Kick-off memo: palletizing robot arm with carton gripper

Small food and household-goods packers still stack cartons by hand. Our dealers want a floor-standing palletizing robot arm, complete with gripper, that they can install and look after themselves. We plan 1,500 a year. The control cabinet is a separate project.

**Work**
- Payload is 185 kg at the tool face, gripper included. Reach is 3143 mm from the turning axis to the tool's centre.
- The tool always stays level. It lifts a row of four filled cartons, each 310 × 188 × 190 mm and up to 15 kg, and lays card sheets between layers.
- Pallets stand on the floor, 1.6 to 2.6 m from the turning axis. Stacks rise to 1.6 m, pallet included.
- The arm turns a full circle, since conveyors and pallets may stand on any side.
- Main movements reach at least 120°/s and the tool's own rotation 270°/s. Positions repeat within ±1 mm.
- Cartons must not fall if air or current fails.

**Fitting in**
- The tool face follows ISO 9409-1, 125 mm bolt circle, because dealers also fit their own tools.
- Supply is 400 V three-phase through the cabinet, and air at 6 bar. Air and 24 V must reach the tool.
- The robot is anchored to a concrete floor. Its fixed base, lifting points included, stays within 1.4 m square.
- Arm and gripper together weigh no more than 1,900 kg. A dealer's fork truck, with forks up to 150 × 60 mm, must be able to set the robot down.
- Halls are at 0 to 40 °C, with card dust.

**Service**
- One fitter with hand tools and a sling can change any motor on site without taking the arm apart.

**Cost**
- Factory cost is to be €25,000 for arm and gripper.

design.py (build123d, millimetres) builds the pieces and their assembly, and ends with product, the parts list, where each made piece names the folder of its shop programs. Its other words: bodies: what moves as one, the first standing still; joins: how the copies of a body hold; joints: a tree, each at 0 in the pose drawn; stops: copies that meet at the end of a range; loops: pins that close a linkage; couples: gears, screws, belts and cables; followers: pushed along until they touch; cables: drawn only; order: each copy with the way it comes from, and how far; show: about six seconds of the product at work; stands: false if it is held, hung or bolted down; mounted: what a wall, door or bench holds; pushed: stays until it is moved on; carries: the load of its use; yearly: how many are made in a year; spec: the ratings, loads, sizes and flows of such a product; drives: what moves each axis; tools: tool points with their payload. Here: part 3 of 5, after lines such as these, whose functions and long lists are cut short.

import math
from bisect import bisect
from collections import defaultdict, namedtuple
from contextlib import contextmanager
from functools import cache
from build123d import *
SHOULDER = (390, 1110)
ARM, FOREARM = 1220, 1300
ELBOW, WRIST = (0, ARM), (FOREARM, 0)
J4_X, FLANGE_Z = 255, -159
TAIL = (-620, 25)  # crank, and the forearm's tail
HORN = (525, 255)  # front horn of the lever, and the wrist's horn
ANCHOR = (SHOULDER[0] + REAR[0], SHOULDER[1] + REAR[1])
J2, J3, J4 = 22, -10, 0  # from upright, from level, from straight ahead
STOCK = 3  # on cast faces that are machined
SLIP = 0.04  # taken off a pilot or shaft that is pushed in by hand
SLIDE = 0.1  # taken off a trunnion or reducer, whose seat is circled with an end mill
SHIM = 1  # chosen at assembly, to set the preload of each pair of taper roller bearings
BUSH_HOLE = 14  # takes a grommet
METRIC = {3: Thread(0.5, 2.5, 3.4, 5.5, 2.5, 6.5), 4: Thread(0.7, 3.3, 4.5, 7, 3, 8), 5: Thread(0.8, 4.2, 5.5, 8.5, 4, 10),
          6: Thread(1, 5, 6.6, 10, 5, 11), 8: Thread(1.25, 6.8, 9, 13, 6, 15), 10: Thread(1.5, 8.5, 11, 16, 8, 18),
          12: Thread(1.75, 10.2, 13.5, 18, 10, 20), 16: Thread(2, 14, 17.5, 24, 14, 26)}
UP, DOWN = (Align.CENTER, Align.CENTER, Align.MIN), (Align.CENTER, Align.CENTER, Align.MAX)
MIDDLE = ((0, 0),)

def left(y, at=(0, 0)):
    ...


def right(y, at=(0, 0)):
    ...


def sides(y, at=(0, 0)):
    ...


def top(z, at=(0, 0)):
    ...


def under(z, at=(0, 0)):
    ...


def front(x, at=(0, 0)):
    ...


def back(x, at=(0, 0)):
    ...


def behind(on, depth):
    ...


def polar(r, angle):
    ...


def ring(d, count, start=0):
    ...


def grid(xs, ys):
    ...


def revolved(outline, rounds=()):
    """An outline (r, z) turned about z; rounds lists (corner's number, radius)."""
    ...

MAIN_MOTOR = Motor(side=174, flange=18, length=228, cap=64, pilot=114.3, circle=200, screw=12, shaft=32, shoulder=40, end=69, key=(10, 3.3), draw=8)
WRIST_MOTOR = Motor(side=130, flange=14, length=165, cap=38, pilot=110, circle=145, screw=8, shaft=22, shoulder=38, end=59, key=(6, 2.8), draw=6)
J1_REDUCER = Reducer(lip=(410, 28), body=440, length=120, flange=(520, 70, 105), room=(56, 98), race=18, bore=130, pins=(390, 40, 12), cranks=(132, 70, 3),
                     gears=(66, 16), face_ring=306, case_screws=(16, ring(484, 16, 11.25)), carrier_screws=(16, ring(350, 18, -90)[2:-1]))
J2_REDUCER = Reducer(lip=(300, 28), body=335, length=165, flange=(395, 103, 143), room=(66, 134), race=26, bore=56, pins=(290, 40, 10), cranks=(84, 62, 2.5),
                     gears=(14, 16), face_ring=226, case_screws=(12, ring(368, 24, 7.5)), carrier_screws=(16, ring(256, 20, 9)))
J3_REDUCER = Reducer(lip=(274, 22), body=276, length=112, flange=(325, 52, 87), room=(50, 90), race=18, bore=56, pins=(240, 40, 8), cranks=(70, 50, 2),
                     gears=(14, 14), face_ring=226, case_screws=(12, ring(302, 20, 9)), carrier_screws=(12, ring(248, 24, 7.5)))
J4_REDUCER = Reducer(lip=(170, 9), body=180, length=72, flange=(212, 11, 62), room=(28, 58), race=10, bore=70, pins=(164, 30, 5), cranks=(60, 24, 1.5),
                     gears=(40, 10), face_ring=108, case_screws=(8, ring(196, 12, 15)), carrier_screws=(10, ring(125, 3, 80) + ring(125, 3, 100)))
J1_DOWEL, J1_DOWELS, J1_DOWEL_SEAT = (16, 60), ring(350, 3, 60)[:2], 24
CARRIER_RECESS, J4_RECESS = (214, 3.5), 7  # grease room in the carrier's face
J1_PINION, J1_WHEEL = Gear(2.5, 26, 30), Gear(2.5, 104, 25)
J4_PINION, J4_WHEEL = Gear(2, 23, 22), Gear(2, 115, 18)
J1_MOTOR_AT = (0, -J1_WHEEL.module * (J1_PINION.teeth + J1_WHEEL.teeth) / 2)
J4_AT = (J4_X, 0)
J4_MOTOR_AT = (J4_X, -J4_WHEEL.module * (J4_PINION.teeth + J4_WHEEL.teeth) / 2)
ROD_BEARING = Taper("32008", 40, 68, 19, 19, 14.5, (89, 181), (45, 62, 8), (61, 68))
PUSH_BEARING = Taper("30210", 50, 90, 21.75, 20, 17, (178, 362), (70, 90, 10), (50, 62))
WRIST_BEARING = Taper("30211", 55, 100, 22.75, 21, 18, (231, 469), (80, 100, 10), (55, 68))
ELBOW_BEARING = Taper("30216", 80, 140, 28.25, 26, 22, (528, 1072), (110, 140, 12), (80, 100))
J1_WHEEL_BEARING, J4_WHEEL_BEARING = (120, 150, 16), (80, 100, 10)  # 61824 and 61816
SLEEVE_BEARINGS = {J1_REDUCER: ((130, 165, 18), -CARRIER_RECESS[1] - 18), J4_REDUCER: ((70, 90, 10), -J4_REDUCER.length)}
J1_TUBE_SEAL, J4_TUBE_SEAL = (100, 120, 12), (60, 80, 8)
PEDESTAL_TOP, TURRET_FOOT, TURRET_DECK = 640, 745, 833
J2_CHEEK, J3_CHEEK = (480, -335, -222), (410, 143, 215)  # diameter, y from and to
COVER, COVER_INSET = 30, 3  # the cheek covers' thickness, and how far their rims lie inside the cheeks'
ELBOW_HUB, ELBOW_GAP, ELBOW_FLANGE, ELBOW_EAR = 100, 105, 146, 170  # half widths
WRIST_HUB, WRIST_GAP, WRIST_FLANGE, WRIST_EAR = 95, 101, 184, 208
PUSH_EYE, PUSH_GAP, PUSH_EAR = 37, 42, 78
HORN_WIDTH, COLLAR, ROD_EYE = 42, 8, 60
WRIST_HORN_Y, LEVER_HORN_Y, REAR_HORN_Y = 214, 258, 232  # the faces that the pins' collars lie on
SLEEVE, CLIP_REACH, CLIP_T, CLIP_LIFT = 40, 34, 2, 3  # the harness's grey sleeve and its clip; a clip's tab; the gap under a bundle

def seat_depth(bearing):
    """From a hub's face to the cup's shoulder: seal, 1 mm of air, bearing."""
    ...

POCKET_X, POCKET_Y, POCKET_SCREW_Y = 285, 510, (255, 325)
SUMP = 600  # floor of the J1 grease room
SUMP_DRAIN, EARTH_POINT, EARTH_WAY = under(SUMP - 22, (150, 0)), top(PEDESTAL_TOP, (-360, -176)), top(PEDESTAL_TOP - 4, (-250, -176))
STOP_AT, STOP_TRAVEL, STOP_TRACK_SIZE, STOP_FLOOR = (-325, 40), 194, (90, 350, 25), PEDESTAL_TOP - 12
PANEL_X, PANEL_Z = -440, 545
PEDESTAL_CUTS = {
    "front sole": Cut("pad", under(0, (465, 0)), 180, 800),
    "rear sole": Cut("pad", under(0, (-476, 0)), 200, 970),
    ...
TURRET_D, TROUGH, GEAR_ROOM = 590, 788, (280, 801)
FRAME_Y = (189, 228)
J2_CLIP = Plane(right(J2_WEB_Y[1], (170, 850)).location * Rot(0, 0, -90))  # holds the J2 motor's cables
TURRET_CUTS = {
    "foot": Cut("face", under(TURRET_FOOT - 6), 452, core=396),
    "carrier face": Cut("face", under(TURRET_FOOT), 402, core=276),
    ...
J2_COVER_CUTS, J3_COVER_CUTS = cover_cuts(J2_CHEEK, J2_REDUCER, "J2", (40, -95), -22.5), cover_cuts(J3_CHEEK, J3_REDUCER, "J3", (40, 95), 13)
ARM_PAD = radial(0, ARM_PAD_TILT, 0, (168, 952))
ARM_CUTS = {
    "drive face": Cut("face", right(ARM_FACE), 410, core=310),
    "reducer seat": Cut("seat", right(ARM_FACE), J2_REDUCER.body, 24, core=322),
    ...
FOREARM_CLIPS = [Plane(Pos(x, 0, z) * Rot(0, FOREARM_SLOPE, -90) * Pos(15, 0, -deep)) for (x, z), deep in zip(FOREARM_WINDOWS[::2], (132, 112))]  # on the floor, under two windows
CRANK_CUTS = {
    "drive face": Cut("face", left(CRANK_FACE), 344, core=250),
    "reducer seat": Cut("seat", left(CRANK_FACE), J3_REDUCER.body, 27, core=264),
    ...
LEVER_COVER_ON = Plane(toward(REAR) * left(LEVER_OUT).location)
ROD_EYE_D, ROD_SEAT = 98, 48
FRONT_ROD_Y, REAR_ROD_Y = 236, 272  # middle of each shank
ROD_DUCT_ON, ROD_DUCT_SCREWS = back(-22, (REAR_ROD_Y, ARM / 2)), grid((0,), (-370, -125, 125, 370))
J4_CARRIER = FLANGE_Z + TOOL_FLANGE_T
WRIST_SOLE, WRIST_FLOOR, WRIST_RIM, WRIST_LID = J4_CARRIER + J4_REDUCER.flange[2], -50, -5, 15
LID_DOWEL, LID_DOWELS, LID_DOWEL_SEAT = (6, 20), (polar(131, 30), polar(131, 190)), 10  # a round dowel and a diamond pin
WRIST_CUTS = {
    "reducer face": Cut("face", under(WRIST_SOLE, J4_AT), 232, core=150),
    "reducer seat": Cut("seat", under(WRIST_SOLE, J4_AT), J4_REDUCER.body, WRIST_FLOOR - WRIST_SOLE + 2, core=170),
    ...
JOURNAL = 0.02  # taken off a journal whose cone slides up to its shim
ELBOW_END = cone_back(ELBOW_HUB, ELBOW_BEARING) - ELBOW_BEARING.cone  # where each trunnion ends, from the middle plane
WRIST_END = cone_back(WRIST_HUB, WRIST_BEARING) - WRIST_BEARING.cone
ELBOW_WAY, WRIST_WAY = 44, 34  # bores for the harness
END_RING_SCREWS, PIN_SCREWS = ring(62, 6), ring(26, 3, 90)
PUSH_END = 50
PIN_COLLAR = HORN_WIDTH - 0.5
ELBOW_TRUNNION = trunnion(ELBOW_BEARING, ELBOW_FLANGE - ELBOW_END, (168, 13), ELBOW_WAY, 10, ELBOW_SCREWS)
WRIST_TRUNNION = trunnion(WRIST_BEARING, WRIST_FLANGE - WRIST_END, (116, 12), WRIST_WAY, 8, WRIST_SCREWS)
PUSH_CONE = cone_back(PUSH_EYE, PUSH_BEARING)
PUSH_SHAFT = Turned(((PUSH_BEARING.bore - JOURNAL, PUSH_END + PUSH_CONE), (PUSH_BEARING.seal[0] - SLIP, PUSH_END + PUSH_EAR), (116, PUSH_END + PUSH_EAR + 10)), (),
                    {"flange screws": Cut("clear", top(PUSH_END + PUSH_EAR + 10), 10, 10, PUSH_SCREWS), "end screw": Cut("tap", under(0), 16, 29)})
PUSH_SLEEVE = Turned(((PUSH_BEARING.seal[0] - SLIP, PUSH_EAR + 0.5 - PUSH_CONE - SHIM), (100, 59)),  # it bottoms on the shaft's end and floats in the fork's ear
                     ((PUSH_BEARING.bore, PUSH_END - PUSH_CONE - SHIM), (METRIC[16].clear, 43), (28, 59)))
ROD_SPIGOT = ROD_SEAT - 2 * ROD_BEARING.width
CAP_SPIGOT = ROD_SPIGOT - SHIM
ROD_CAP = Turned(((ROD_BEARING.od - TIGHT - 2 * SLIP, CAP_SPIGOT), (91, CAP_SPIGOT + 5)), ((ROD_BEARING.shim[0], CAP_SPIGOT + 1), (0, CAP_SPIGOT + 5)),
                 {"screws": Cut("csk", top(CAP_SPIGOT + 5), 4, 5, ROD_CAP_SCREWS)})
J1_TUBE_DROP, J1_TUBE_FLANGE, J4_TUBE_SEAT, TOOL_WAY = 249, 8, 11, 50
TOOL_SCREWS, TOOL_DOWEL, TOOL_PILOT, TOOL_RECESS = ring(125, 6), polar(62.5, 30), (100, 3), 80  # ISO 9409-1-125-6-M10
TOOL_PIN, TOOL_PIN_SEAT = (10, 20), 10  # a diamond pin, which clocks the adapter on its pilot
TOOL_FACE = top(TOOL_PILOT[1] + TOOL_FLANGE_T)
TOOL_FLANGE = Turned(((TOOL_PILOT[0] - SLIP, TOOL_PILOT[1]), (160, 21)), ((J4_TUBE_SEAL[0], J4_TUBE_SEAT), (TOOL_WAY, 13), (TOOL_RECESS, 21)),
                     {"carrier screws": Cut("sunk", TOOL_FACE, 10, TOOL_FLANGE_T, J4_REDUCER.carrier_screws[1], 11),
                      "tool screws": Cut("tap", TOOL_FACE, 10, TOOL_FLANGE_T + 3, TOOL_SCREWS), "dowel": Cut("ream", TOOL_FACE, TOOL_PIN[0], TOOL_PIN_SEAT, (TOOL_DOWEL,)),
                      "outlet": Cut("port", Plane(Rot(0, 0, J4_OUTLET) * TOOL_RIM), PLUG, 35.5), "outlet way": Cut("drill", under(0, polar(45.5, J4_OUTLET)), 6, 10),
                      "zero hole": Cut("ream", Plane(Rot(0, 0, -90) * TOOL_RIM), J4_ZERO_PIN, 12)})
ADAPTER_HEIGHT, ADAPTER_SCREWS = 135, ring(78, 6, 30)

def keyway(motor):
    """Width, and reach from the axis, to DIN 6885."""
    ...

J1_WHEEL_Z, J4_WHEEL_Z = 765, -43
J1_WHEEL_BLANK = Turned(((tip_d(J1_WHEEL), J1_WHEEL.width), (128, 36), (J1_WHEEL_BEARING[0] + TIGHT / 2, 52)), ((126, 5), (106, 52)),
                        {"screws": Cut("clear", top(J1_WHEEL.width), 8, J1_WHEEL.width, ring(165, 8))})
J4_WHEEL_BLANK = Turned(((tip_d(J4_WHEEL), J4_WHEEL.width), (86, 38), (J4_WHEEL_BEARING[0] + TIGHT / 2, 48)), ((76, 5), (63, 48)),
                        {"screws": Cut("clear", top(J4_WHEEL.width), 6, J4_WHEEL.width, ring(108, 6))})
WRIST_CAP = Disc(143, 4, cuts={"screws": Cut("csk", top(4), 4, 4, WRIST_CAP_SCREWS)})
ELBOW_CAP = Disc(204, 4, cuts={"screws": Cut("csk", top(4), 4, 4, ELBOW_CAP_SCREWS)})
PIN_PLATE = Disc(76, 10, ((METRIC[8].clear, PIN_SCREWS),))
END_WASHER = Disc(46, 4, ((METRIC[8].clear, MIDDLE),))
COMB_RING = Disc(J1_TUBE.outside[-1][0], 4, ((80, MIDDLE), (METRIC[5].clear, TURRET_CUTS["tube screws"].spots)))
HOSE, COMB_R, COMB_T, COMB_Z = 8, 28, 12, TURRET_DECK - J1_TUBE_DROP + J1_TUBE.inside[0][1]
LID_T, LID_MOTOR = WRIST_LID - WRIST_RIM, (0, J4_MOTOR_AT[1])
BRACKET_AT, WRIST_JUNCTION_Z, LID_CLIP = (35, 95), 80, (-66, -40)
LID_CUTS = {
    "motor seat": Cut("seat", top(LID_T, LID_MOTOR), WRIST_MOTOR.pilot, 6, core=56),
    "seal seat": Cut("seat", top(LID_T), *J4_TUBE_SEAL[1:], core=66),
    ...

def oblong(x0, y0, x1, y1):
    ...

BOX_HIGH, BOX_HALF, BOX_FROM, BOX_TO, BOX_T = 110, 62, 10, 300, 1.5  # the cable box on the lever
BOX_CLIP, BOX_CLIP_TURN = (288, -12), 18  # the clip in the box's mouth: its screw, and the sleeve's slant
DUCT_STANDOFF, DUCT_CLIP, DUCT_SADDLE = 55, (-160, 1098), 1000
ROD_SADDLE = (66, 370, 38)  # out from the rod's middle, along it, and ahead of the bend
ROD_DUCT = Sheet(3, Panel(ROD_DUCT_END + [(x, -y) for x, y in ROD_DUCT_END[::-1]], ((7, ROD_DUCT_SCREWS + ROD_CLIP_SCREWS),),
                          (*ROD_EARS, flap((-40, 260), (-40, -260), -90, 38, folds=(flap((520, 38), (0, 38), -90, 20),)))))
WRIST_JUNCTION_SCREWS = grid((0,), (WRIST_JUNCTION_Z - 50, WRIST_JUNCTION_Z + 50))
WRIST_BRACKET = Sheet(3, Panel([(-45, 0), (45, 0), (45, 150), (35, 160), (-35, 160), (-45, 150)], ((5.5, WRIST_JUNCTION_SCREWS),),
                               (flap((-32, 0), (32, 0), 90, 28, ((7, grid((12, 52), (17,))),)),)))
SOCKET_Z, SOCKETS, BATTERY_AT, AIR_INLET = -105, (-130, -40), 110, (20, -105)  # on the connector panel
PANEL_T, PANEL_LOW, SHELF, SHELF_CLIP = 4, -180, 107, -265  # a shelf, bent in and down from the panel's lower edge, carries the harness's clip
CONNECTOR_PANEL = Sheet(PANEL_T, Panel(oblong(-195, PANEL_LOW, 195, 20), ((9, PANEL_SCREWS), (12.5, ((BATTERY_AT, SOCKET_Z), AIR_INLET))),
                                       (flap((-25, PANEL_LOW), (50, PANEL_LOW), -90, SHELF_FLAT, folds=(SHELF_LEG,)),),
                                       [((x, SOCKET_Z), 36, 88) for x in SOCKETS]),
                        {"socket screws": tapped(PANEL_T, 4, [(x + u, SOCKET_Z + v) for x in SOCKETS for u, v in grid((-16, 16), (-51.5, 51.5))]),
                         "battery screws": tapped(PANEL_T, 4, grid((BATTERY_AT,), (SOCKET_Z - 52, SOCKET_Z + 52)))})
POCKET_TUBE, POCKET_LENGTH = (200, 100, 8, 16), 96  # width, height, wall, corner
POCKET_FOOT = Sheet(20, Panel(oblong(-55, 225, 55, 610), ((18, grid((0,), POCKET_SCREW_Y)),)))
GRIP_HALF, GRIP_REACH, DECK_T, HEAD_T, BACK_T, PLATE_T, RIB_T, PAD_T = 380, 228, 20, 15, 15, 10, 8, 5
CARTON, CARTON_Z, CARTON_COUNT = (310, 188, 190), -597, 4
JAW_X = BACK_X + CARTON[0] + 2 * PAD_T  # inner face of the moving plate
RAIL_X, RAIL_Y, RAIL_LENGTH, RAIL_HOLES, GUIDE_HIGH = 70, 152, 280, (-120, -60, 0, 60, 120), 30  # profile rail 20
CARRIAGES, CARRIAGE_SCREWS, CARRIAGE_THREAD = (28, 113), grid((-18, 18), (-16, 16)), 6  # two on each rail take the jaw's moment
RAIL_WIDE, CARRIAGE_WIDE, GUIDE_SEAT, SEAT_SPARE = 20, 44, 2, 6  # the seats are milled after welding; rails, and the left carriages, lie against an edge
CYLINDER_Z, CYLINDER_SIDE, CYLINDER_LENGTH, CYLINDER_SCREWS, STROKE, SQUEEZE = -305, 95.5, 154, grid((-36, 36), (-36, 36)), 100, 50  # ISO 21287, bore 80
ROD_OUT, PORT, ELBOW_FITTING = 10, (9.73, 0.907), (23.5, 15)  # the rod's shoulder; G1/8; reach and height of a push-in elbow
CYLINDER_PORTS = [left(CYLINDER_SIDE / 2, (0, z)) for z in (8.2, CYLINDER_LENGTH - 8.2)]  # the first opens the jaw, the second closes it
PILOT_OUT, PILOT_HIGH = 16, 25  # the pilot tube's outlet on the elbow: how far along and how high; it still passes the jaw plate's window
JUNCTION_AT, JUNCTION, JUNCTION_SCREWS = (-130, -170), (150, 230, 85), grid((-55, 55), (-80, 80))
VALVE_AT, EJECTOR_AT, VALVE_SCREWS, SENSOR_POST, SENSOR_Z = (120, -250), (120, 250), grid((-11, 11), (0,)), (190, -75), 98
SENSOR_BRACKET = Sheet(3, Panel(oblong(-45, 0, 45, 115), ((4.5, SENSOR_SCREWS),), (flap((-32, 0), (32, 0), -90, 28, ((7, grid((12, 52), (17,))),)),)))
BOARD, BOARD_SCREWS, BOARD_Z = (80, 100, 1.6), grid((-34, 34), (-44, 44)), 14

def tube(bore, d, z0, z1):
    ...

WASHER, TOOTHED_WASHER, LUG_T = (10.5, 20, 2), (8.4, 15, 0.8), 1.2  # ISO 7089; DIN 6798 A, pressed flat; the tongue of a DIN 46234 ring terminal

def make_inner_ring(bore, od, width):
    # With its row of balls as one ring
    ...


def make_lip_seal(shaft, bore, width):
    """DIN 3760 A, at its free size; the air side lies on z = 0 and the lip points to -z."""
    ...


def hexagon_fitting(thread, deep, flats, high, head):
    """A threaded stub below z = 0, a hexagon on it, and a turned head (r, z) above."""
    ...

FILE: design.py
def block(size, holes, d, corner=3, flange=None):
    """A bought box on z = 0, with screw holes right through it or through its flange."""
    with BuildPart() as unit:
        for long, wide, high in [size] + [flange] * bool(flange):
            with BuildSketch():
                RectangleRounded(long, wide, corner)
                with Locations(*holes):
                    Circle(d / 2, mode=Mode.SUBTRACT)
            extrude(amount=high)
    return unit.part


def make_panel_socket():
    """A keyed heavy-duty bulkhead socket, size 16 B."""
    with BuildPart() as socket:
        add(block((43, 94, 29), grid((-16, 16), (-51.5, 51.5)), 4.5, flange=(45, 113, 4)))
        Box(34, 84, 20, align=DOWN)
        with Locations(top(29)):
            Box(35, 86, 12, align=DOWN, mode=Mode.SUBTRACT)
    return socket.part


def make_battery_box():
    with BuildPart() as box:
        add([block((88, 88, 72), grid((0,), (-52, 52)), 4.5, 10, (88, 118, 4)), tube(5.5, 12, -8, 0)])  # with the bush for its lead
    return box.part


def make_wrist_junction():
    return block((64, 84, 38), grid((0,), (-50, 50)), 5.5, 5, (64, 112, 5))


def make_sensor_block():
    return block((90, 32, 22), grid((-36, 36), (0,)), 4.5)


def make_air_valve():
    """Body and coil of the 5/2 valve; the vacuum ejector has the same outside."""
    with BuildPart() as valve:
        add(block((67, 35, 22), VALVE_SCREWS, 4.3))
        with Locations((58, 0, 1)):
            Box(50, 29, 22, align=UP)
    return valve.part


def make_rail():
    with BuildPart() as rail:
        Box(RAIL_LENGTH, RAIL_WIDE, 17.5, align=UP)
        with Locations((0, 10, 9), (0, -10, 9)):
            Box(RAIL_LENGTH, 5.4, 5, mode=Mode.SUBTRACT)
        with Locations(*[(x, 0, 17.5) for x in RAIL_HOLES]):
            CounterBoreHole(3, 4.75, 8.5)
    return rail.part


def make_carriage():
    with BuildPart() as carriage:
        with BuildSketch(Plane.YZ):
            Polygon(*oblong(-CARRIAGE_WIDE / 2, 4.6, CARRIAGE_WIDE / 2, GUIDE_HIGH), align=None)
            Polygon(*oblong(-10.05, 0, 10.05, 17.55), align=None, mode=Mode.SUBTRACT)
            with Locations((10, 9), (-10, 9)):
                Rectangle(5.3, 4.9)
        extrude(amount=38.75, both=True)
        with Locations(*[(x, y, GUIDE_HIGH) for x, y in CARRIAGE_SCREWS]):
            Hole(2.5, CARRIAGE_THREAD)
    return carriage.part


def make_cylinder_body():
    with BuildPart() as body:
        add(block((CYLINDER_SIDE, CYLINDER_SIDE, CYLINDER_LENGTH), CYLINDER_SCREWS, 10, 6))
        add([tube(0, 80, 18, 36 + STROKE), tube(0, 20.1, 20, CYLINDER_LENGTH), *(port.location * tube(0, PORT[0], -8, 0) for port in CYLINDER_PORTS)], mode=Mode.SUBTRACT)
    return body.part


def make_cylinder_rod():
    tip = CYLINDER_LENGTH + ROD_OUT
    return revolved([(0, 18), (39.95, 18), (39.95, 36), (10, 36), (10, tip), (6, tip), (6, tip - 20), (0, tip - 20)])


def make_elbow_fitting(pilot=PILOT_OUT):
    """G1/8 for 8 mm tube, which leaves along +x; a 4 mm pilot tube leaves upward, "pilot" from the thread's axis."""
    reach, high = ELBOW_FITTING
    with BuildPart() as fitting:
        add([hexagon_fitting(PORT[0], 6, 13, 5, [(6, 5), (7.5, 6.5), (7.5, 22.5)]), front(0, (0, high)).location * tube(0, 14, 0, reach),
             Pos(pilot, 0) * tube(0, 9, high, PILOT_HIGH)])
    return fitting.part


def make_check_valve():
    """An elbow of the same size, with its hand vent opposite the 8 mm tube."""
    with BuildPart() as valve:
        add([make_elbow_fitting(0), back(0, (0, ELBOW_FITTING[1])).location * tube(0, 7, 0, 13)])
    return valve.part


def make_grommet():
    r = BUSH_HOLE / 2 + 0.3
    return revolved([(4.2, 2), (r + 2, 2), (r + 2, 0), (r, 0), (r, -PLATE_T), (r - 1, -PLATE_T - 2), (4.2, -PLATE_T - 2)])


def make_cup_stem():
    """The sprung stem of a suction cup, drawn fully out."""
    with BuildPart() as stem:
        add(hexagon_fitting(12, 34, 19, 8, [(5, 8), (5, 34), (8, 34), (8, 52)]))
        Cylinder(4, 74, align=DOWN)
    return stem.part


def make_suction_cup():
    return revolved([(3.85, 0), (3.85, -10), (7, -18), (13, -26), (15, -26), (9.5, -18), (14, -12), (8, -6), (8, 0)])


GLANDS, GLAND_Z = (45, 15, -15, -45), 45  # along the junction box's front wall


def make_junction_box():
    long, wide, high = JUNCTION
    with BuildPart() as box:
        add(block((long, wide, high - 15), JUNCTION_SCREWS, 5.5, 8))
        with BuildSketch(top(4)):
            RectangleRounded(long - 6, wide - 6, 5)
            with GridLocations(long - 18, wide - 18, 2, 2):
                Circle(8, mode=Mode.SUBTRACT)
        extrude(amount=high, mode=Mode.SUBTRACT)
        add([Pos(*at) * tube(3, 8, 4, BOARD_Z) for at in BOARD_SCREWS])
        with Locations(top(high - 15)):
            with GridLocations(long - 18, wide - 18, 2, 2):
                Hole(2, 14)
        add([front(long / 2, (y, GLAND_Z)).location * tube(0, 18, -1, 16) for y in GLANDS])
        add([front(long / 2, (y, GLAND_Z)).location * tube(0, 9, -5, 16) for y in GLANDS], mode=Mode.SUBTRACT)
    return box.part


LID_CORNERS = grid((9 - JUNCTION[0] / 2, JUNCTION[0] / 2 - 9), (9 - JUNCTION[1] / 2, JUNCTION[1] / 2 - 9))


def make_junction_lid():
    with BuildPart() as lid:
        add(block((*JUNCTION[:2], 15), LID_CORNERS, 4.5, 8))
        Box(JUNCTION[0] - 32, JUNCTION[1] - 6, 12, align=UP, mode=Mode.SUBTRACT)
    return lid.part


def make_carton():
    with BuildPart() as carton:
        Box(*CARTON, align=UP)
        chamfer(carton.edges(), 2)
    return carton.part


# ---------------------------------------------------------------- Servo motors: the flange lies on z = 0, the shaft points to -z, the sockets to -y
def octagon(side, corner):
    """A square whose corners are cut off at that distance from its middle."""
    with BuildSketch() as outline:
        Rectangle(side, side)
        Rectangle(2 * corner, 2 * corner, rotation=45, mode=Mode.INTERSECT)
        fillet(outline.vertices(), 6)
    return outline.sketch


def motor_stack(motor):
    """Stator from and to, its outer diameter and bore."""
    return 42, motor.length - 78, motor.side - 20, motor.side / 2 + 4


def motor_bearing(motor):
    return (40, 80, 18) if motor is MAIN_MOTOR else (30, 62, 16)


def motor_seal(motor):
    """The lip seal in the pilot, which keeps the gears' grease from winding and brake: shaft, bore, width."""
    return motor_bearing(motor)[0], motor_bearing(motor)[0] + 12, 5


def motor_bearing_levels(motor):
    return 22 - motor_bearing(motor)[2], motor.length - 22


def motor_sockets(motor):
    """Where the power plug, the encoder plug and a main motor's brake plug sit."""
    sockets = [right(-motor.side / 2 - 8, (0, motor.length - 26)), right(-motor.side / 2 - 4, (0.12 * motor.side, motor.length + 16))]
    return sockets + [right(-motor.side / 2 - 4, (0, motor.flange + 24))] * (motor is MAIN_MOTOR)


def make_motor_housing(motor):
    _, od, width = motor_bearing(motor)
    with BuildPart() as housing:
        extrude(octagon(motor.side, 0.65 * motor.side), motor.flange)
        extrude(octagon(motor.side, motor.circle / 2 - METRIC[motor.screw].head / 2 - 1), motor.length)
        add([tube(0, motor.pilot - SLIP, -5, 0), motor_sockets(motor)[0].location * tube(0, 36, -9, 0), motor_sockets(motor)[0].location * tube(0, 24, 0, 12)])
        for socket in motor_sockets(motor)[2:]:
            add([socket.location * tube(0, ENCODER_PLUG[0], -5, 0), socket.location * tube(0, ENCODER_PLUG[1], 0, 12)])
        add([tube(0, motor_stack(motor)[2], 22, motor.length - 22), tube(0, od, 22 - width, motor.length - 22 + width), tube(0, od - 12, 2, motor.length - 2),
             tube(0, motor_bearing(motor)[0] + 1, -5, motor.length), tube(motor.pilot - 4, motor.pilot + 1, -3.8, -0.8)], mode=Mode.SUBTRACT)
        add(tube(0, motor_seal(motor)[1], -motor_seal(motor)[2], 0), mode=Mode.SUBTRACT)
        with Locations(*ring(motor.circle, 4, 45)):
            Cylinder(METRIC[motor.screw].clear / 2, motor.flange, align=UP, mode=Mode.SUBTRACT)
    return housing.part


def make_motor_stator(motor):
    """Laminations, with the end turns of the winding."""
    z0, z1, od, bore = motor_stack(motor)
    with BuildPart() as stator:
        add([tube(bore, od, z0, z1), revolved(oblong(bore / 2 + 4, z0 - 16, od / 2 - 6, z1 + 16), [(k, 4) for k in range(4)])])
    return stator.part


def make_motor_rotor(motor):
    # Shaft, key, magnet core, brake disc and the inner rings of both bearings as one piece
    z0, z1, _, bore = motor_stack(motor)
    journal = motor_bearing(motor)[0]
    with BuildPart() as rotor:
        add([tube(0, motor.shaft - JOURNAL, -motor.end, 0), tube(0, journal, -motor.shoulder, motor.length - 3), tube(0, bore - 2, z0, z1), tube(0, 10, 0, motor.length + 12),
             tube(0, bore, motor.length - 36, motor.length - 31)])
        add([Pos(0, 0, z) * make_inner_ring(*motor_bearing(motor)) for z in motor_bearing_levels(motor)])
        with Locations((0, 0, 2 - motor.end)):
            Box(keyway(motor)[1] - 0.3, motor.key[0] - SLIP, motor.end - motor.shoulder - 4, align=(Align.MIN, Align.CENTER, Align.MIN))
        add(tube(0, motor.draw, -motor.end, 22 - motor.end), mode=Mode.SUBTRACT)
    return rotor.part


def make_motor_brake(motor):
    """Magnet body, armature and back plate round the rotor's disc."""
    _, _, od, bore = motor_stack(motor)
    with BuildPart() as brake:
        add(tube(motor_bearing(motor)[1] - 12, od - 4, motor.length - 58, motor.length - 22))
        add(tube(0, bore + 2, motor.length - 36.2, motor.length - 30.8), mode=Mode.SUBTRACT)
    return brake.part


def make_encoder():
    """Read head and round board, on the motor's rear face."""
    return revolved([(5.5, 0), (28, 0), (28, 14), (40, 14), (40, 15.6), (0, 15.6), (0, 14), (5.5, 14)])


def make_encoder_cap(motor):
    low = min(motor.cap - 6, 38)
    with BuildPart() as cap:
        extrude(Pos(0, 0, motor.length) * octagon(motor.side - 2, motor.side / 2), low)
        chamfer(cap.faces().sort_by(Axis.Z)[-1].edges(), 4)
        extrude(Pos(0, 0, motor.length) * octagon(0.56 * motor.side, 0.28 * motor.side), motor.cap)
        chamfer(cap.faces().sort_by(Axis.Z)[-1].edges(), 3)
        add([motor_sockets(motor)[1].location * tube(0, 20, -8, 0), motor_sockets(motor)[1].location * tube(0, 14, 0, 12)])
        add([Pos(*at) * tube(0, 9, motor.length + low, motor.length + low + 4) for at in ring(0.82 * motor.side, 4, 22.5)])
        add(tube(0, motor.side - 16, motor.length, motor.length + low - 6), mode=Mode.SUBTRACT)
    return cap.part


POWER_PLUG, ENCODER_PLUG = (34, 24, 52, 45), (20, 14, 30, 30)  # diameter, socket, height of the elbow, length of the outlet


def make_elbow_plug(d, socket, high, out):
    """A keyed round plug with its coupling nut; the cable leaves along +x."""
    with BuildPart() as plug:
        add(revolved([(0, 0), (d / 2 + 2, 0), (d / 2 + 2, 16), (d / 2, 16), (d / 2, high + d / 2), (0, high + d / 2)], [(4, d / 4)]))
        add(front(0, (0, high)).location * tube(0, 0.75 * d, 0, out))
        add(tube(0, socket, 0, 12), mode=Mode.SUBTRACT)
    return plug.part


# ---------------------------------------------------------------- Cycloidal reducers: the carrier's face lies on z = 0, the rest below
def main_bearing(unit):
    """Bore, outer diameter and width of the two angular-contact bearings."""
    od = unit.pins[0] + unit.pins[2] + 2
    return od - 1.8 * unit.race, od, unit.race


def gear_levels(unit):
    return -unit.length - 2 - unit.gears[1], -unit.length - 2


def race_levels(unit):
    return -unit.room[0], -unit.room[1] - unit.race


def flange_thickness(unit):
    return unit.flange[2] - unit.flange[1]


def disc_thickness(unit):
    return (unit.room[1] - unit.room[0]) / 2 - 0.4


def disc_levels(unit):
    return 0.1 - unit.room[1], -unit.room[0] - disc_thickness(unit) - 0.1


def make_reducer_seal(unit):
    return make_lip_seal(*main_bearing(unit)[:2], unit.room[0] - unit.race - unit.lip[1] - 3)


def make_reducer_case(unit):
    circle, count, pin = unit.pins
    size, places = unit.case_screws
    with BuildPart() as case:
        add([tube(0, unit.body, -unit.length, -unit.lip[1] - 2), tube(0, unit.flange[0], -unit.flange[2], -unit.flange[1])])
        add([tube(0, circle, -unit.length, 0), tube(0, main_bearing(unit)[1], -unit.room[0], 0), tube(0, main_bearing(unit)[1], -unit.length, -unit.room[1]),
             tube(unit.body - SLIDE, unit.body + 1, -unit.length, -unit.flange[2]), tube(unit.body - 4, unit.body + 1, -unit.flange[2] - 6.5, -unit.flange[2] - 3.5)], mode=Mode.SUBTRACT)
        with BuildSketch(top(-unit.room[1])):
            with PolarLocations(circle / 2, count):
                Circle(pin / 2)
        extrude(amount=unit.room[1] - unit.room[0])
        with Locations(*places):
            Cylinder(METRIC[size].clear / 2, unit.length, align=DOWN, mode=Mode.SUBTRACT)
    return case.part


def carrier_thread(unit):
    return {10: 16, 12: 19, 16: 24}[unit.carrier_screws[0]]


def make_reducer_carrier(unit):
    """Two plates and three posts; the main bearings' inner races are ground into the plates."""
    radius, eccentric, throw = unit.cranks
    size, places = unit.carrier_screws
    plate_d = main_bearing(unit)[0]
    recess, deep, ways_end = (TOOL_PILOT[0], J4_RECESS, -unit.room[1]) if unit is J4_REDUCER else (*CARRIER_RECESS, 0)
    with BuildPart() as carrier:
        add([tube(unit.bore, unit.lip[0] - SLIDE, -unit.lip[1], 0), tube(unit.bore, plate_d, -unit.room[0], 0), tube(unit.bore, plate_d, -unit.length, -unit.room[1])]
            + [Pos(*at) * tube(0, eccentric - 2 * throw - 2, -unit.room[1], -unit.room[0]) for at in ring(2 * radius, 3, 60)])
        add([Pos(0, 0, z) * make_inner_ring(*main_bearing(unit)) for z in race_levels(unit)])
        add([Pos(*at) * tube(0, eccentric / 2 + 0.1, -unit.length, 6 - unit.room[0]) for at in ring(2 * radius, 3)]
            + [Pos(*at) * tube(0, size, -carrier_thread(unit), 0) for at in places]
            + [Pos(*at) * tube(0, J1_DOWEL[0], -J1_DOWEL_SEAT, 0) for at in J1_DOWELS if unit is J1_REDUCER]
            + [Pos(*at) * tube(0, eccentric / 4, -unit.length, ways_end) for at in ring(2 * radius, 6, 30)]  # grease ways
            + [tube(0, recess, -deep, 0), tube(unit.face_ring - 4.8, unit.face_ring + 1.8, -2, 0)], mode=Mode.SUBTRACT)
        if unit in SLEEVE_BEARINGS:
            (bore, od, width), z = SLEEVE_BEARINGS[unit]
            add([tube(0, od, z, z + width), tube(0, od - 0.35 * (od - bore), z - 2, z + width + 2)], mode=Mode.SUBTRACT)
    return carrier.part


def make_reducer_crank(unit):
    # A crankshaft with its two eccentrics in their needle rollers, and its spur gear as a pitch cylinder
    radius, eccentric, throw = unit.cranks
    with BuildPart() as crank:
        add([tube(0, eccentric / 2, gear_levels(unit)[0], 5.9 - unit.room[0]), tube(0, 2 * (radius - unit.gears[0]) - 0.4, *gear_levels(unit))])
        add([Pos(way * throw, 0, z) * tube(0, eccentric - 0.1, 0.5 - way / 2, disc_thickness(unit) - 0.5 - way / 2)
             for way, z in zip((1, -1), disc_levels(unit))])
    return crank.part


def make_reducer_disc(unit):
    """One lobe fewer than there are pins; three holes take the cranks and three clear the posts."""
    circle, count, pin = unit.pins
    radius, eccentric, throw = unit.cranks

    def flank(turn):
        path = Vector(polar(circle / 2, turn)) - Vector(polar(throw, count * turn))
        return path - (Vector(polar(circle / 2, turn)) - Vector(polar(throw * count, count * turn))).normalized() * (pin / 2 + 0.2)

    lobe = Edge.make_spline([flank(360 / (count - 1) * k / 12) for k in range(13)])
    with BuildPart() as disc:
        with BuildSketch():
            add(Face(Wire([lobe.rotate(Axis.Z, 360 * k / (count - 1)) for k in range(count - 1)])))
            Circle(unit.bore / 2 + throw + 1, mode=Mode.SUBTRACT)
            with PolarLocations(radius, 6):
                Circle(eccentric / 2, mode=Mode.SUBTRACT)
        extrude(amount=disc_thickness(unit))
    return disc.part


def draw_screw(unit):
    """Length of the screw that holds the input gear on the motor's shaft, and the depth of its seat."""
    length = 160 if unit is J2_REDUCER else 100
    return length, MAIN_MOTOR.end - COVER + length - 18


def make_input_gear(unit):
    socket, floor = MAIN_MOTOR.shoulder - COVER, MAIN_MOTOR.end - COVER + 1
    with BuildPart() as gear:
        add([tube(9, 50, -floor - 10, -socket), tube(9, 2 * unit.gears[0] - 4, -unit.length - 3, -floor), tube(9, 2 * unit.gears[0], *gear_levels(unit))])
        add([tube(0, MAIN_MOTOR.shaft, -floor, 0), tube(0, 15, gear_levels(unit)[0], -draw_screw(unit)[1])], mode=Mode.SUBTRACT)
        Box(*keyway(MAIN_MOTOR)[::-1], floor, align=(Align.MIN, Align.CENTER, Align.MAX), mode=Mode.SUBTRACT)
    return gear.part


def make_j1_input_sleeve():
    unit, face, (pilot, _), (bore, _) = J1_REDUCER, J1_WHEEL_Z - TURRET_FOOT, *J1_WHEEL_BLANK.inside
    bearing, z = SLEEVE_BEARINGS[unit]
    with BuildPart() as sleeve:
        add([tube(bore, pilot - SLIP, gear_levels(unit)[0], face + 4), tube(bore, 2 * unit.gears[0], *gear_levels(unit)), tube(bore, 190, face - 16, face),
             tube(bore, bearing[0], z, face), tube(bore, bearing[0] + 8, z + bearing[2], face), Pos(0, 0, z) * make_inner_ring(*bearing)])
        add([Pos(*at) * tube(0, 8, face - 14, face) for at in J1_WHEEL_BLANK.cuts["screws"].spots], mode=Mode.SUBTRACT)
    return sleeve.part


def make_j4_input_sleeve():
    unit, face, (pilot, _), (bore, _) = J4_REDUCER, J4_CARRIER - J4_WHEEL_Z, *J4_WHEEL_BLANK.inside
    bearing, z = SLEEVE_BEARINGS[unit]
    with BuildPart() as sleeve:
        add([tube(bore, pilot - SLIP, face - 4, z), tube(bore, 2 * unit.gears[0], *gear_levels(unit)), tube(bore, 126, face, face + 12),
             tube(bore, bearing[0], face, z + bearing[2]), Pos(0, 0, z) * make_inner_ring(*bearing)])
        add([Pos(*at) * tube(0, 6, face, face + 10) for at in J4_WHEEL_BLANK.cuts["screws"].spots], mode=Mode.SUBTRACT)
    return sleeve.part


# ---------------------------------------------------------------- The links' frames; the robot faces -y
def swung(frame, at, pitch=0):
    return frame * Pos(at[0], 0, at[1]) * Rot(0, pitch, 0)

BASE, FLIP = Rot(0, 0, -90), Rot(180, 0, 0)
ON_ARM, ON_CRANK, ON_REAR = swung(BASE, SHOULDER, J2), swung(BASE, SHOULDER, -J3), swung(BASE, ANCHOR, J2)
ON_LEVER, ON_PUSH = swung(ON_ARM, ELBOW, -J2), swung(ON_CRANK, TAIL, J2 + J3)
ON_FOREARM, ON_FRONT = swung(ON_LEVER, (0, 0), -J3), swung(ON_LEVER, HORN, -J3)
ON_WRIST = swung(ON_FOREARM, WRIST, J3)
ON_TOOL = ON_WRIST * Pos(J4_X, 0, FLANGE_Z) * Rot(0, 0, J4)


def on(frame, plane, z=0):
    return frame * plane.location * Pos(0, 0, z)


def point(place, *at):
    return [round(v, 3) for v in (place * Pos(*at)).position]


def heading(place, way=(0, 0, 1)):
    return [round(v, 6) for v in ((place * Pos(*way)).position - place.position).normalized()]


REDUCER_AT = {"J1": on(BASE, top(TURRET_FOOT)), "J2": on(BASE, right(J2_CHEEK[1], SHOULDER)),
              "J3": on(BASE, left(J3_CHEEK[2], SHOULDER)), "J4": on(ON_WRIST, under(J4_CARRIER, J4_AT))}
MOTOR_AT = {"J1": on(BASE, top(TURRET_DECK, J1_MOTOR_AT)) * Rot(0, 0, -90), "J2": REDUCER_AT["J2"] * Pos(0, 0, COVER),
            "J3": REDUCER_AT["J3"] * Pos(0, 0, COVER) * Rot(0, 0, 180), "J4": on(ON_WRIST, top(WRIST_LID, J4_MOTOR_AT)) * Rot(0, 0, 90)}
MOTORS = {"J1": MAIN_MOTOR, "J2": MAIN_MOTOR, "J3": MAIN_MOTOR, "J4": WRIST_MOTOR}
PLUGS_AT = {axis: [on(place, socket) * Rot(0, 0, turn) for socket, turn in zip(motor_sockets(MOTORS[axis]), (-90, -45, 90))] for axis, place in MOTOR_AT.items()}
ON_PANEL = on(BASE, back(PANEL_X, (0, PANEL_Z)))
ON_BRACKET = on(ON_WRIST, right(BRACKET_AT[1] + 23, (J4_X + BRACKET_AT[0], WRIST_LID + 2 * WRIST_BRACKET.t)))
ON_DUCT, ON_ROD_DUCT = on(BASE, left(FRAME_Y[1] + DUCT_STANDOFF)), on(ON_REAR, ROD_DUCT_ON)
ON_BOX, ON_LID = on(ON_LEVER, LEVER_COVER_ON, BOX_HIGH), on(ON_WRIST, top(WRIST_RIM, J4_AT))
ON_BOX_CLIP = ON_BOX * Pos(*BOX_CLIP) * Rot(0, 0, BOX_CLIP_TURN - 90) * FLIP
DUCT_SADDLES = [ON_DUCT * Pos(DUCT_CLIP[0], -DUCT_SADDLE)]
ROD_SADDLES = [on(ON_REAR, left(REAR_ROD_Y + ROD_SADDLE[0] + ROD_DUCT.t, (ROD_DUCT_ON.origin.X + ROD_DUCT.t + ROD_SADDLE[2], ARM / 2 + way * ROD_SADDLE[1]))) for way in (-1, 1)]
ON_DECK = on(ON_TOOL, top(-ADAPTER_HEIGHT))
ON_JUNCTION = ON_DECK * Pos(*JUNCTION_AT)
ON_POST = on(ON_TOOL, front(SENSOR_POST[0], (SENSOR_POST[1], 2 * SENSOR_BRACKET.t - ADAPTER_HEIGHT)))
ON_CYLINDER = on(ON_TOOL, back(JAW_X + PLATE_T, (0, CYLINDER_Z)))
ELBOWS_AT = [on(ON_CYLINDER, port) * Rot(0, 0, turn) for port, turn in zip(CYLINDER_PORTS, (-90, 90))]

# ---------------------------------------------------------------- The fitter's words: each notes copies, their body, and a step of the order
PLACES, BODIES = defaultdict(list), defaultdict(list)
ORDER, JOINS, GEAR_JOINTS, COUPLES = [], [], [], []
BENCHES = [ORDER]


def fit(piece, body, *places):
    copies = [f"{piece}-{len(PLACES[piece]) + k + 1}" for k in range(len(places))]
    PLACES[piece] += places
    BODIES[body] += copies
    return copies


def step(copies, way, travel, **more):
    BENCHES[-1].append({"put": copies, "from": heading(way), "travel": travel, **more})


def put(piece, body, place, travel, spots=MIDDLE, way=None, joins=(), **more):
    """Copies come in along z of their place, or of "way"; joins lists (other copy, kind)."""
    copies = fit(piece, body, *[place * Pos(*spot) for spot in spots])
    step(copies, way or place, travel, **more)
    JOINS.extend([copy, other, kind] for copy in copies for other, kind in joins)
    return copies[0]


def screws(body, place, d, length, spots=MIDDLE, **more):
    put(f"Screw M{d}x{length}", body, place, length + 5, spots, **more)


def bolts(body, place, d, length, grip, spots=MIDDLE):
    """Screws through sheet too thin for a thread, with lock nuts."""
    screws(body, place, d, length, spots)
    put(f"Lock nut M{d}", body, place * FLIP * Pos(0, 0, grip), 15, [(x, -y) for x, y in spots])


def screw_down(body, frame, holes, length, grip=0):
    """A screw in each of these holes, its head "grip" above their face."""
    screws(body, on(frame, holes.on, grip - holes.core), holes.d, length, holes.spots)


def cap(piece, body, place, holes):
    put(piece, body, place, 30)
    put("Cap screw", body, on(place, holes.on), 20, holes.spots)


@contextmanager
def bench(name, way, travel):
    """What is fitted inside is built aside, and then brought in as one."""
    BENCHES.append([])
    yield
    ORDER.append({"group": name, "steps": BENCHES.pop()})
    step([f"@{name}"], way, travel)


def fit_taper(bearing, place, housing, outer, inner, way=None):
    cup, cone = fit(f"Cup {bearing.name}", outer, place) + fit(f"Cone {bearing.name}", inner, place)
    step([cup, cone], way or place, 60)
    JOINS.append([cup, housing, "press"])


def fit_diamond_pin(piece, body, place, travel, at, mate, host):
    """Its room lies along the line to the pilot or round dowel at "mate"."""
    turn = math.degrees(math.atan2(at[1] - mate[1], at[0] - mate[0]))
    put(piece, body, place * Pos(*at) * Rot(0, 0, turn), travel, joins=[(host, "press")])


def fit_seal(size, body, place, housing, way=None):
    put("Lip seal {}x{}x{}".format(*size), body, place, 20, way=way, joins=[(housing, "press")])


def fit_shim(bearing, body, place, travel):
    put("Shim {}x{}".format(*bearing.shim), body, place, travel)


def fit_hub(bearing, faces, housing, outer, inner, shields=False):
    """Two taper roller bearings back to back, each behind its seal; shields shut them off from a cable way between them."""
    for face in faces:
        if shields:
            put(f"Grease shield {bearing.name}", outer, face * Pos(0, 0, -seat_depth(bearing)), 60)
        fit_taper(bearing, face * Pos(0, 0, -seat_depth(bearing)), housing, outer, inner)
        fit_seal(bearing.seal, outer, face, housing)


def fit_grease_ports(body, frame, cuts):
    for name, cut in cuts.items():
        if name == "nipple" or cut.kind == "port":
            put("Grease nipple" if name == "nipple" else "Grease plug", body, on(frame, cut.on), 20, cut.spots)


def fit_bush(body, mouth, bore, host):
    put(f"End bush {bore}", body, mouth, 25, joins=[(host, "press")])


def fit_lead_clip(body, seat, travel=40):
    put("Lead clip", body, seat, travel)
    put("Screw M6x12", body, seat * Pos(0, 0, CLIP_T), travel)


def fit_clip(body, place, sheet, length):
    """A P-clip on a sheet's face, its screw through from the other side."""
    put("Sleeve clip", body, place, 60)
    bolts(body, place * FLIP * Pos(0, 0, sheet.t), 6, length, sheet.t + CLIP_T)


# ---------------------------------------------------------------- Drives
def hinge(name, base, moves, place, **more):
    return {"name": name, "type": "hinge", "on": base, "moves": moves, "at": point(place), "axis": heading(place), **more}


def geared(name, base, place, drive, ratio, between):
    GEAR_JOINTS.append(hinge(name, base, name, place))
    COUPLES.append({"follows": name, "drive": drive, "ratio": ratio, "between": between, "unit": True})


def fit_reducer(axis, unit, case_body, carrier_body, sleeve=None, case_turn=0):
    """The cranks go round once for each pin that the case moves on against the carrier."""
    place, pins, (radius, _, throw) = REDUCER_AT[axis], unit.pins[1], unit.cranks
    spur = radius / unit.gears[0] - 1
    cranks = [place * Pos(*at) * Rot(0, 0, pins * case_turn) for at in ring(2 * radius, 3)]
    parts = fit(f"{axis} reducer case", case_body, place * Rot(0, 0, case_turn)) + fit(f"{axis} reducer carrier", carrier_body, place)
    parts += fit(f"{axis} reducer bearing", case_body, *[place * Pos(0, 0, z) for z in race_levels(unit)])
    parts += fit(f"{axis} reducer seal", case_body, place * Pos(0, 0, -unit.lip[1] - 2))
    parts += fit(f"{axis} reducer O-ring", case_body, place * Pos(0, 0, -unit.flange[2] - 5))
    parts += fit(f"{axis} reducer face O-ring", carrier_body, place * Pos(0, 0, -0.75))
    for k, crank in enumerate(cranks, 1):
        parts += fit(f"{axis} reducer crank", f"{axis} crank {k}", crank)
        geared(f"{axis} crank {k}", carrier_body, crank, f"{axis} disc 1", -1, [parts[-1], f"{axis} reducer disc-1"])
    for k, z in enumerate(disc_levels(unit)):
        eccentric = cranks[0] * Rot(0, 0, 180 * k) * Pos(throw, 0, z) * Rot(0, 0, -pins * case_turn - 180 * k)
        parts += fit(f"{axis} reducer disc", f"{axis} disc {k + 1}", eccentric * Pos(-radius, 0) * Rot(0, 0, 180 * k))
        geared(f"{axis} disc {k + 1}", f"{axis} crank 1", eccentric, axis, pins, [parts[-1], parts[0]])
    base, ratio = (case_body, spur + 1 / pins) if axis == "J4" else (carrier_body, spur)
    geared(f"{axis} input", base, place, f"{axis} crank 1", -ratio, [f"{axis} reducer input gear-1", f"{axis} reducer crank-1"])
    if sleeve:
        parts += fit(f"{axis} reducer input gear", f"{axis} input", sleeve)
        parts += fit(f"{axis} reducer input bearing", carrier_body, place * Pos(0, 0, SLEEVE_BEARINGS[unit][1]))
    step(parts, place, unit.length + 40)


def fit_motor(axis, body, rotor, screw):
    """The motor takes its gear on the bench, and then goes onto its pilot."""
    motor, place = MOTORS[axis], MOTOR_AT[axis]
    kind = "Main motor" if motor is MAIN_MOTOR else "Wrist motor"
    with bench(f"{axis} motor", place, 220):
        parts = [copy for part in ("housing", "stator", "brake", "cap", "seal") for copy in fit(f"{kind} {part}", body, place)]
        parts += fit(f"{kind} bearing", body, *[place * Pos(0, 0, z) for z in motor_bearing_levels(motor)])
        parts += fit(f"{kind} encoder", body, place * Pos(0, 0, motor.length)) + fit(f"{kind} O-ring", body, place * Pos(0, 0, -2.3))
        step(parts + fit(f"{kind} rotor", rotor, place), place, 50)
        if axis in ("J1", "J4"):
            pinion, washer, draw = (J1_PINION, "End washer", "Button screw") if axis == "J1" else (J4_PINION, "Pinion washer", "Screw M6x20")
            shoulder = place * FLIP * Pos(0, 0, motor.shoulder)
            put(f"{axis} pinion", rotor, shoulder, 40)
            put(washer, rotor, shoulder * Pos(0, 0, pinion.width), 10)
            put(draw, rotor, shoulder * Pos(0, 0, pinion.width + END_WASHER.t), 25)
        else:
            length, seat = draw_screw(J2_REDUCER if axis == "J2" else J3_REDUCER)
            put(f"{axis} reducer input gear", rotor, place * Pos(0, 0, -COVER), 40, way=place * FLIP)
            screws(rotor, place * FLIP * Pos(0, 0, COVER + seat), motor.draw, length)
    screws(body, place * Pos(0, 0, motor.flange), motor.screw, screw, ring(motor.circle, 4, 45))
    for piece, plug in zip(("Power plug", "Encoder plug", "Brake plug"), PLUGS_AT[axis]):
        put(piece, body, plug, 20)


def fit_centre_gear(axis, body, place, blank, bearing, screw):
    wheel = put(f"{axis} centre gear", f"{axis} input", place, 80)
    screw_down(f"{axis} input", place, blank.cuts["screws"], screw)
    seat = place * Pos(0, 0, blank.outside[-1][1] - bearing[2])
    rings = fit(f"{axis} gear bearing outer", body, seat) + fit(f"{axis} gear bearing inner", f"{axis} input", seat)
    step(rings, place, 30)
    JOINS.append([rings[1], wheel, "press"])


# ---------------------------------------------------------------- Order of assembly, from the floor out
def build_base():
    pedestal = put("Pedestal", "pedestal", BASE, 50)
    for x, turn in grid((-POCKET_X, POCKET_X), (0, 180)):
        place = BASE * Rot(0, 0, turn) * Pos(x, 0, PEDESTAL_TOP)
        with bench(f"fork pocket {len(PLACES['Fork pocket']) + 1}", BASE, 50):
            foot = put("Pocket foot", "pedestal", place, 30)
            put("Fork pocket", "pedestal", place * Pos(0, POCKET_Y, POCKET_FOOT.t + POCKET_TUBE[1] / 2), 30, joins=[(foot, "weld")])
    screw_down("pedestal", BASE, PEDESTAL_CUTS["pocket screws"], 40, POCKET_FOOT.t)
    put("Connector panel", "pedestal", ON_PANEL, 340)
    screw_down("pedestal", BASE, PEDESTAL_CUTS["panel screws"], 16, CONNECTOR_PANEL.t)
    for piece, spots in (("Panel socket", grid(SOCKETS, (SOCKET_Z,))), ("Battery box", [(BATTERY_AT, SOCKET_Z)]), ("Air inlet", [AIR_INLET])):
        put(piece, "pedestal", ON_PANEL * Pos(0, 0, CONNECTOR_PANEL.t), 60, spots)
    put("Bulkhead nut", "pedestal", ON_PANEL * Pos(*AIR_INLET) * FLIP, 20)
    for holes in ("socket screws", "battery screws"):
        screw_down("pedestal", ON_PANEL, CONNECTOR_PANEL.cuts[holes], 8, 4)
    fit_clip("pedestal", on(ON_PANEL, under(-SHELF, (CLIP_REACH, SHELF_CLIP))), CONNECTOR_PANEL, 16)
    put("Grommet", "pedestal", on(BASE, EARTH_WAY), 20, joins=[(pedestal, "press")])
    put("Earth lug", "pedestal", on(BASE, EARTH_POINT), 20)
    put("Toothed washer", "pedestal", on(BASE, EARTH_POINT, LUG_T), 20)
    put("Earth screw", "pedestal", on(BASE, EARTH_POINT, LUG_T + TOOTHED_WASHER[2]), 20)
    fit_grease_ports("pedestal", BASE, PEDESTAL_CUTS)
    fit_seal(J1_TUBE_SEAL, "pedestal", on(BASE, under(SUMP - J1_TUBE_SEAL[2])), pedestal, BASE)  # its lip points up, at the grease
    put("Stop pin", "stop pin", on(BASE, top(STOP_FLOOR, STOP_AT)), 30)
    put("Stop track", "pedestal", on(BASE, top(PEDESTAL_TOP, STOP_AT)), 100)
    screw_down("pedestal", BASE, PEDESTAL_CUTS["stop screws"], 50, STOP_TRACK_SIZE[2])


def build_turret():
    wheel = on(BASE, top(J1_WHEEL_Z)) * Rot(0, 0, 180 / J1_WHEEL.teeth - 90)
    pins, carrier = REDUCER_AT["J1"] * Pos(0, 0, -J1_DOWEL_SEAT), "J1 reducer carrier-1"
    with bench("J1 reducer", BASE, J1_REDUCER.length + 40):
        fit_reducer("J1", J1_REDUCER, "pedestal", "turret", wheel * Pos(0, 0, TURRET_FOOT - J1_WHEEL_Z))
        put("Turret dowel", "turret", pins, 40, J1_DOWELS[:1], joins=[(carrier, "press")])
        fit_diamond_pin("Turret diamond pin", "turret", pins, 40, J1_DOWELS[1], (0, 0), carrier)
    screw_down("pedestal", BASE, PEDESTAL_CUTS["reducer screws"], 60, flange_thickness(J1_REDUCER))
    fit_centre_gear("J1", "turret", wheel, J1_WHEEL_BLANK, J1_WHEEL_BEARING, 35)
    put("Turret", "turret", BASE, 150)
    put("Screw M16x60", "turret", on(BASE, top(TROUGH - STOCK)), 700, J1_REDUCER.carrier_screws[1])
    cable_tube = put("J1 cable tube", "turret", on(BASE, top(TURRET_DECK - J1_TUBE_DROP)), J1_TUBE_DROP + 10)
    put("Cable comb", "turret", on(BASE, top(COMB_Z)), 30, joins=[(cable_tube, "press")])
    put("Comb ring", "turret", on(BASE, top(TURRET_DECK + J1_TUBE_FLANGE)), 30)
    screw_down("turret", BASE, TURRET_CUTS["tube screws"], 20, J1_TUBE_FLANGE + COMB_RING.t)
    fit_grease_ports("turret", BASE, TURRET_CUTS)
    fit_motor("J1", "turret", "J1 rotor", 35)
    for studs in (TURRET_CUTS["pad studs"], TURRET_CUTS["heel pad studs"]):
        put("Stop pad", "turret", on(BASE, studs.on), 30, studs.spots)
    fit_lead_clip("turret", on(BASE, J2_CLIP))


def pin_push_rod(fork, frame):
    shaft, sleeve = on(frame, left(-PUSH_END, TAIL)), on(frame, right(-PUSH_CONE - SHIM, TAIL))
    put("Push shaft", fork, shaft, 135)
    screw_down(fork, shaft, PUSH_SHAFT.cuts["flange screws"], 25)
    fit_shim(PUSH_BEARING, fork, sleeve * Pos(0, 0, -SHIM), 60)
    put("Push sleeve", fork, sleeve, 60)
    screws(fork, sleeve * Pos(0, 0, PUSH_SLEEVE.inside[1][1]), 16, 45)


def sling_arm():
    put("Lower arm", "arm", ON_ARM, 500, way=BASE)


def sling_crank():
    with bench("crank", on(BASE, back(0)), 700):
        rod = put("Push rod", "push rod", ON_PUSH, 50)
        for at, fork in (((0, 0), "crank"), (ELBOW, "forearm")):
            fit_hub(PUSH_BEARING, [on(ON_PUSH, face) for face in sides(PUSH_EYE, at)], rod, "push rod", fork)
        put("Crank", "crank", ON_CRANK, 200, way=on(ON_CRANK, front(0)))
        pin_push_rod("crank", ON_CRANK)


def build_shoulder():
    for axis, unit, sling, body, frame, cuts, cover, turn, lengths in (("J2", J2_REDUCER, sling_arm, "arm", ON_ARM, ARM_CUTS, J2_COVER_CUTS, -J2, (60, 50)),
                                                                     ("J3", J3_REDUCER, sling_crank, "crank", ON_CRANK, CRANK_CUTS, J3_COVER_CUTS, -J3, (55, 45))):
        sling()
        fit_reducer(axis, unit, body, "turret", case_turn=turn)
        screw_down(body, frame, cuts["reducer screws"], lengths[0], flange_thickness(unit))
        put(f"{axis} cover", "turret", REDUCER_AT[axis], 40)
        screw_down("turret", REDUCER_AT[axis], cover["carrier screws"], lengths[1])
        screw_down("turret", REDUCER_AT[axis], cover["cheek screws"], 40)
        fit_grease_ports("turret", REDUCER_AT[axis], cover)
        fit_grease_ports(body, frame, cuts)
        fit_motor(axis, "turret", f"{axis} input", 35)
    put("Stop pad", "arm", on(ON_ARM, ARM_PAD), 30, ARM_CUTS["pad studs"].spots)


def fit_trunnion(piece, body, place, travel, bore, mouths):
    """One that the harness passes first takes a bush in each of these mouths."""
    if not mouths:
        put(piece, body, place, travel)
        return
    with bench(piece.lower(), place, travel):
        host = put(piece, body, place, 30)
        for mouth in mouths:
            fit_bush(body, on(place, mouth), bore, host)


def build_elbow():
    with bench("forearm", ON_ARM, 300):
        forearm = put("Forearm", "forearm", ON_FOREARM, 50)
        fit_hub(ELBOW_BEARING, [on(ON_FOREARM, face) for face in sides(ELBOW_HUB)], forearm, "forearm", "arm", shields=True)
        fit_hub(WRIST_BEARING, [on(ON_FOREARM, face) for face in sides(WRIST_HUB, WRIST)], forearm, "forearm", "wrist", shields=True)
        for seat in FOREARM_CLIPS:
            fit_lead_clip("forearm", on(ON_FOREARM, seat), 160)
    for piece, end, mouths in zip(("Lever trunnion", "Elbow trunnion"), sides(ELBOW_END, ELBOW), ([under(0)], [])):
        fit_shim(ELBOW_BEARING, "arm", on(ON_ARM, end, ELBOW_BEARING.cone), 100)
        fit_trunnion(piece, "arm", on(ON_ARM, end), 130, ELBOW_WAY, mouths)
        screw_down("arm", on(ON_ARM, end), ELBOW_TRUNNION.cuts["flange screws"], 35)
    cap("Elbow cap", "arm", on(ON_ARM, ARM_CUTS["cap screws"].on), ELBOW_CAP.cuts["screws"])
    pin_push_rod("forearm", ON_FOREARM)


def fit_pin(body, horn):
    put("Rod pin", body, horn * Pos(0, 0, -PIN_COLLAR), 50)
    put("Pin plate", body, horn * FLIP * Pos(0, 0, HORN_WIDTH), 15)
    screws(body, horn * FLIP * Pos(0, 0, HORN_WIDTH + PIN_PLATE.t), 8, 25, PIN_SCREWS)


def fit_rod(piece, body, frame, eyes, cuts, pins):
    """A levelling rod with a pair of bearings in each eye; pins names the bodies that they turn on."""
    with bench(body, on(frame, eyes[0]), 70):
        rod = put(piece, body, frame, 50)
        fit_grease_ports(body, frame, cuts)
        for eye, pin in zip(eyes, pins):
            for place in (on(frame, eye, -ROD_SEAT), on(frame, eye, -ROD_SPIGOT) * FLIP):
                fit_taper(ROD_BEARING, place, rod, body, pin, on(frame, eye))
            fit_seal(ROD_BEARING.seal, body, on(frame, behind(eye, ROD_EYE)), rod)


def shut_eye(body, pin, face):
    put("End washer", pin, face * Pos(0, 0, -ROD_SPIGOT), 20)
    put("Button screw", pin, face * Pos(0, 0, END_WASHER.t - ROD_SPIGOT), 25)
    put("Rod shim", body, face * Pos(0, 0, -ROD_SPIGOT), 20)
    cap("Rod cap", body, face * Pos(0, 0, -CAP_SPIGOT), ROD_CAP.cuts["screws"])


def build_wrist():
    wheel = on(ON_WRIST, top(J4_WHEEL_Z, J4_AT)) * Rot(0, 0, 180 / J4_WHEEL.teeth - 90)
    flange_place, pins = REDUCER_AT["J4"] * Pos(0, 0, -TOOL_PILOT[1]), ON_LID * Pos(0, 0, -LID_DOWEL_SEAT)
    with bench("wrist", on(ON_FOREARM, front(0)), 200):
        housing = put("Wrist housing", "wrist", ON_WRIST, 50)
        fit_pin("wrist", on(ON_WRIST, left(WRIST_HORN_Y, HORN)))
        fit_reducer("J4", J4_REDUCER, "wrist", "tool", wheel * Pos(0, 0, J4_CARRIER - J4_WHEEL_Z) * FLIP)
        screw_down("wrist", ON_WRIST, WRIST_CUTS["reducer screws"], 70, flange_thickness(J4_REDUCER))
        fit_centre_gear("J4", "wrist", wheel, J4_WHEEL_BLANK, J4_WHEEL_BEARING, 25)
        put("Lid dowel", "wrist", pins, 20, LID_DOWELS[:1], joins=[(housing, "press")])
        fit_diamond_pin("Lid diamond pin", "wrist", pins, 20, LID_DOWELS[1], LID_DOWELS[0], housing)
        lid = put("Wrist lid", "wrist", ON_LID, 80)
        screw_down("wrist", ON_LID, LID_CUTS["screws"], 30)
        fit_seal(J4_TUBE_SEAL, "wrist", ON_LID * Pos(0, 0, LID_T), lid)
        fit_grease_ports("wrist", ON_LID, LID_CUTS)
        fit_lead_clip("wrist", on(ON_LID, LID_CUTS["clip screw"].on))
        put("Wrist bracket", "wrist", ON_BRACKET, 30, way=ON_LID)
        screw_down("wrist", ON_LID, LID_CUTS["bracket screws"], 12, WRIST_BRACKET.t)
        put("Wrist junction", "wrist", ON_BRACKET * Pos(0, WRIST_JUNCTION_Z, WRIST_BRACKET.t), 20)
        bolts("wrist", ON_BRACKET * Pos(0, 0, WRIST_BRACKET.t + 5), 5, 16, WRIST_BRACKET.t + 5, WRIST_JUNCTION_SCREWS)
        fit_motor("J4", "wrist", "J4 rotor", 25)
        with bench("tool flange", flange_place, 180):
            flange = put("Tool flange", "tool", flange_place, 30)
            put("J4 cable tube", "tool", flange_place * Pos(0, 0, J4_TUBE_SEAT) * FLIP, 20, joins=[(flange, "press")])
            fit_diamond_pin("Tool diamond pin", "tool", on(flange_place, TOOL_FACE, -TOOL_PIN_SEAT), 20, TOOL_DOWEL, (0, 0), flange)
            fit_grease_ports("tool", flange_place, TOOL_FLANGE.cuts)
        screw_down("tool", flange_place, TOOL_FLANGE.cuts["carrier screws"], 20)
    for end, mouths in zip(sides(WRIST_END), ([], [under(0), top(WRIST_TRUNNION.outside[-1][1])])):
        fit_shim(WRIST_BEARING, "wrist", on(ON_WRIST, end, WRIST_BEARING.cone), 140)
        fit_trunnion("Wrist trunnion", "wrist", on(ON_WRIST, end), 160, WRIST_WAY, mouths)
        screw_down("wrist", on(ON_WRIST, end), WRIST_TRUNNION.cuts["flange screws"], 30)
    cap("Wrist cap", "wrist", on(ON_WRIST, WRIST_CUTS["cap screws"].on), WRIST_CAP.cuts["screws"])
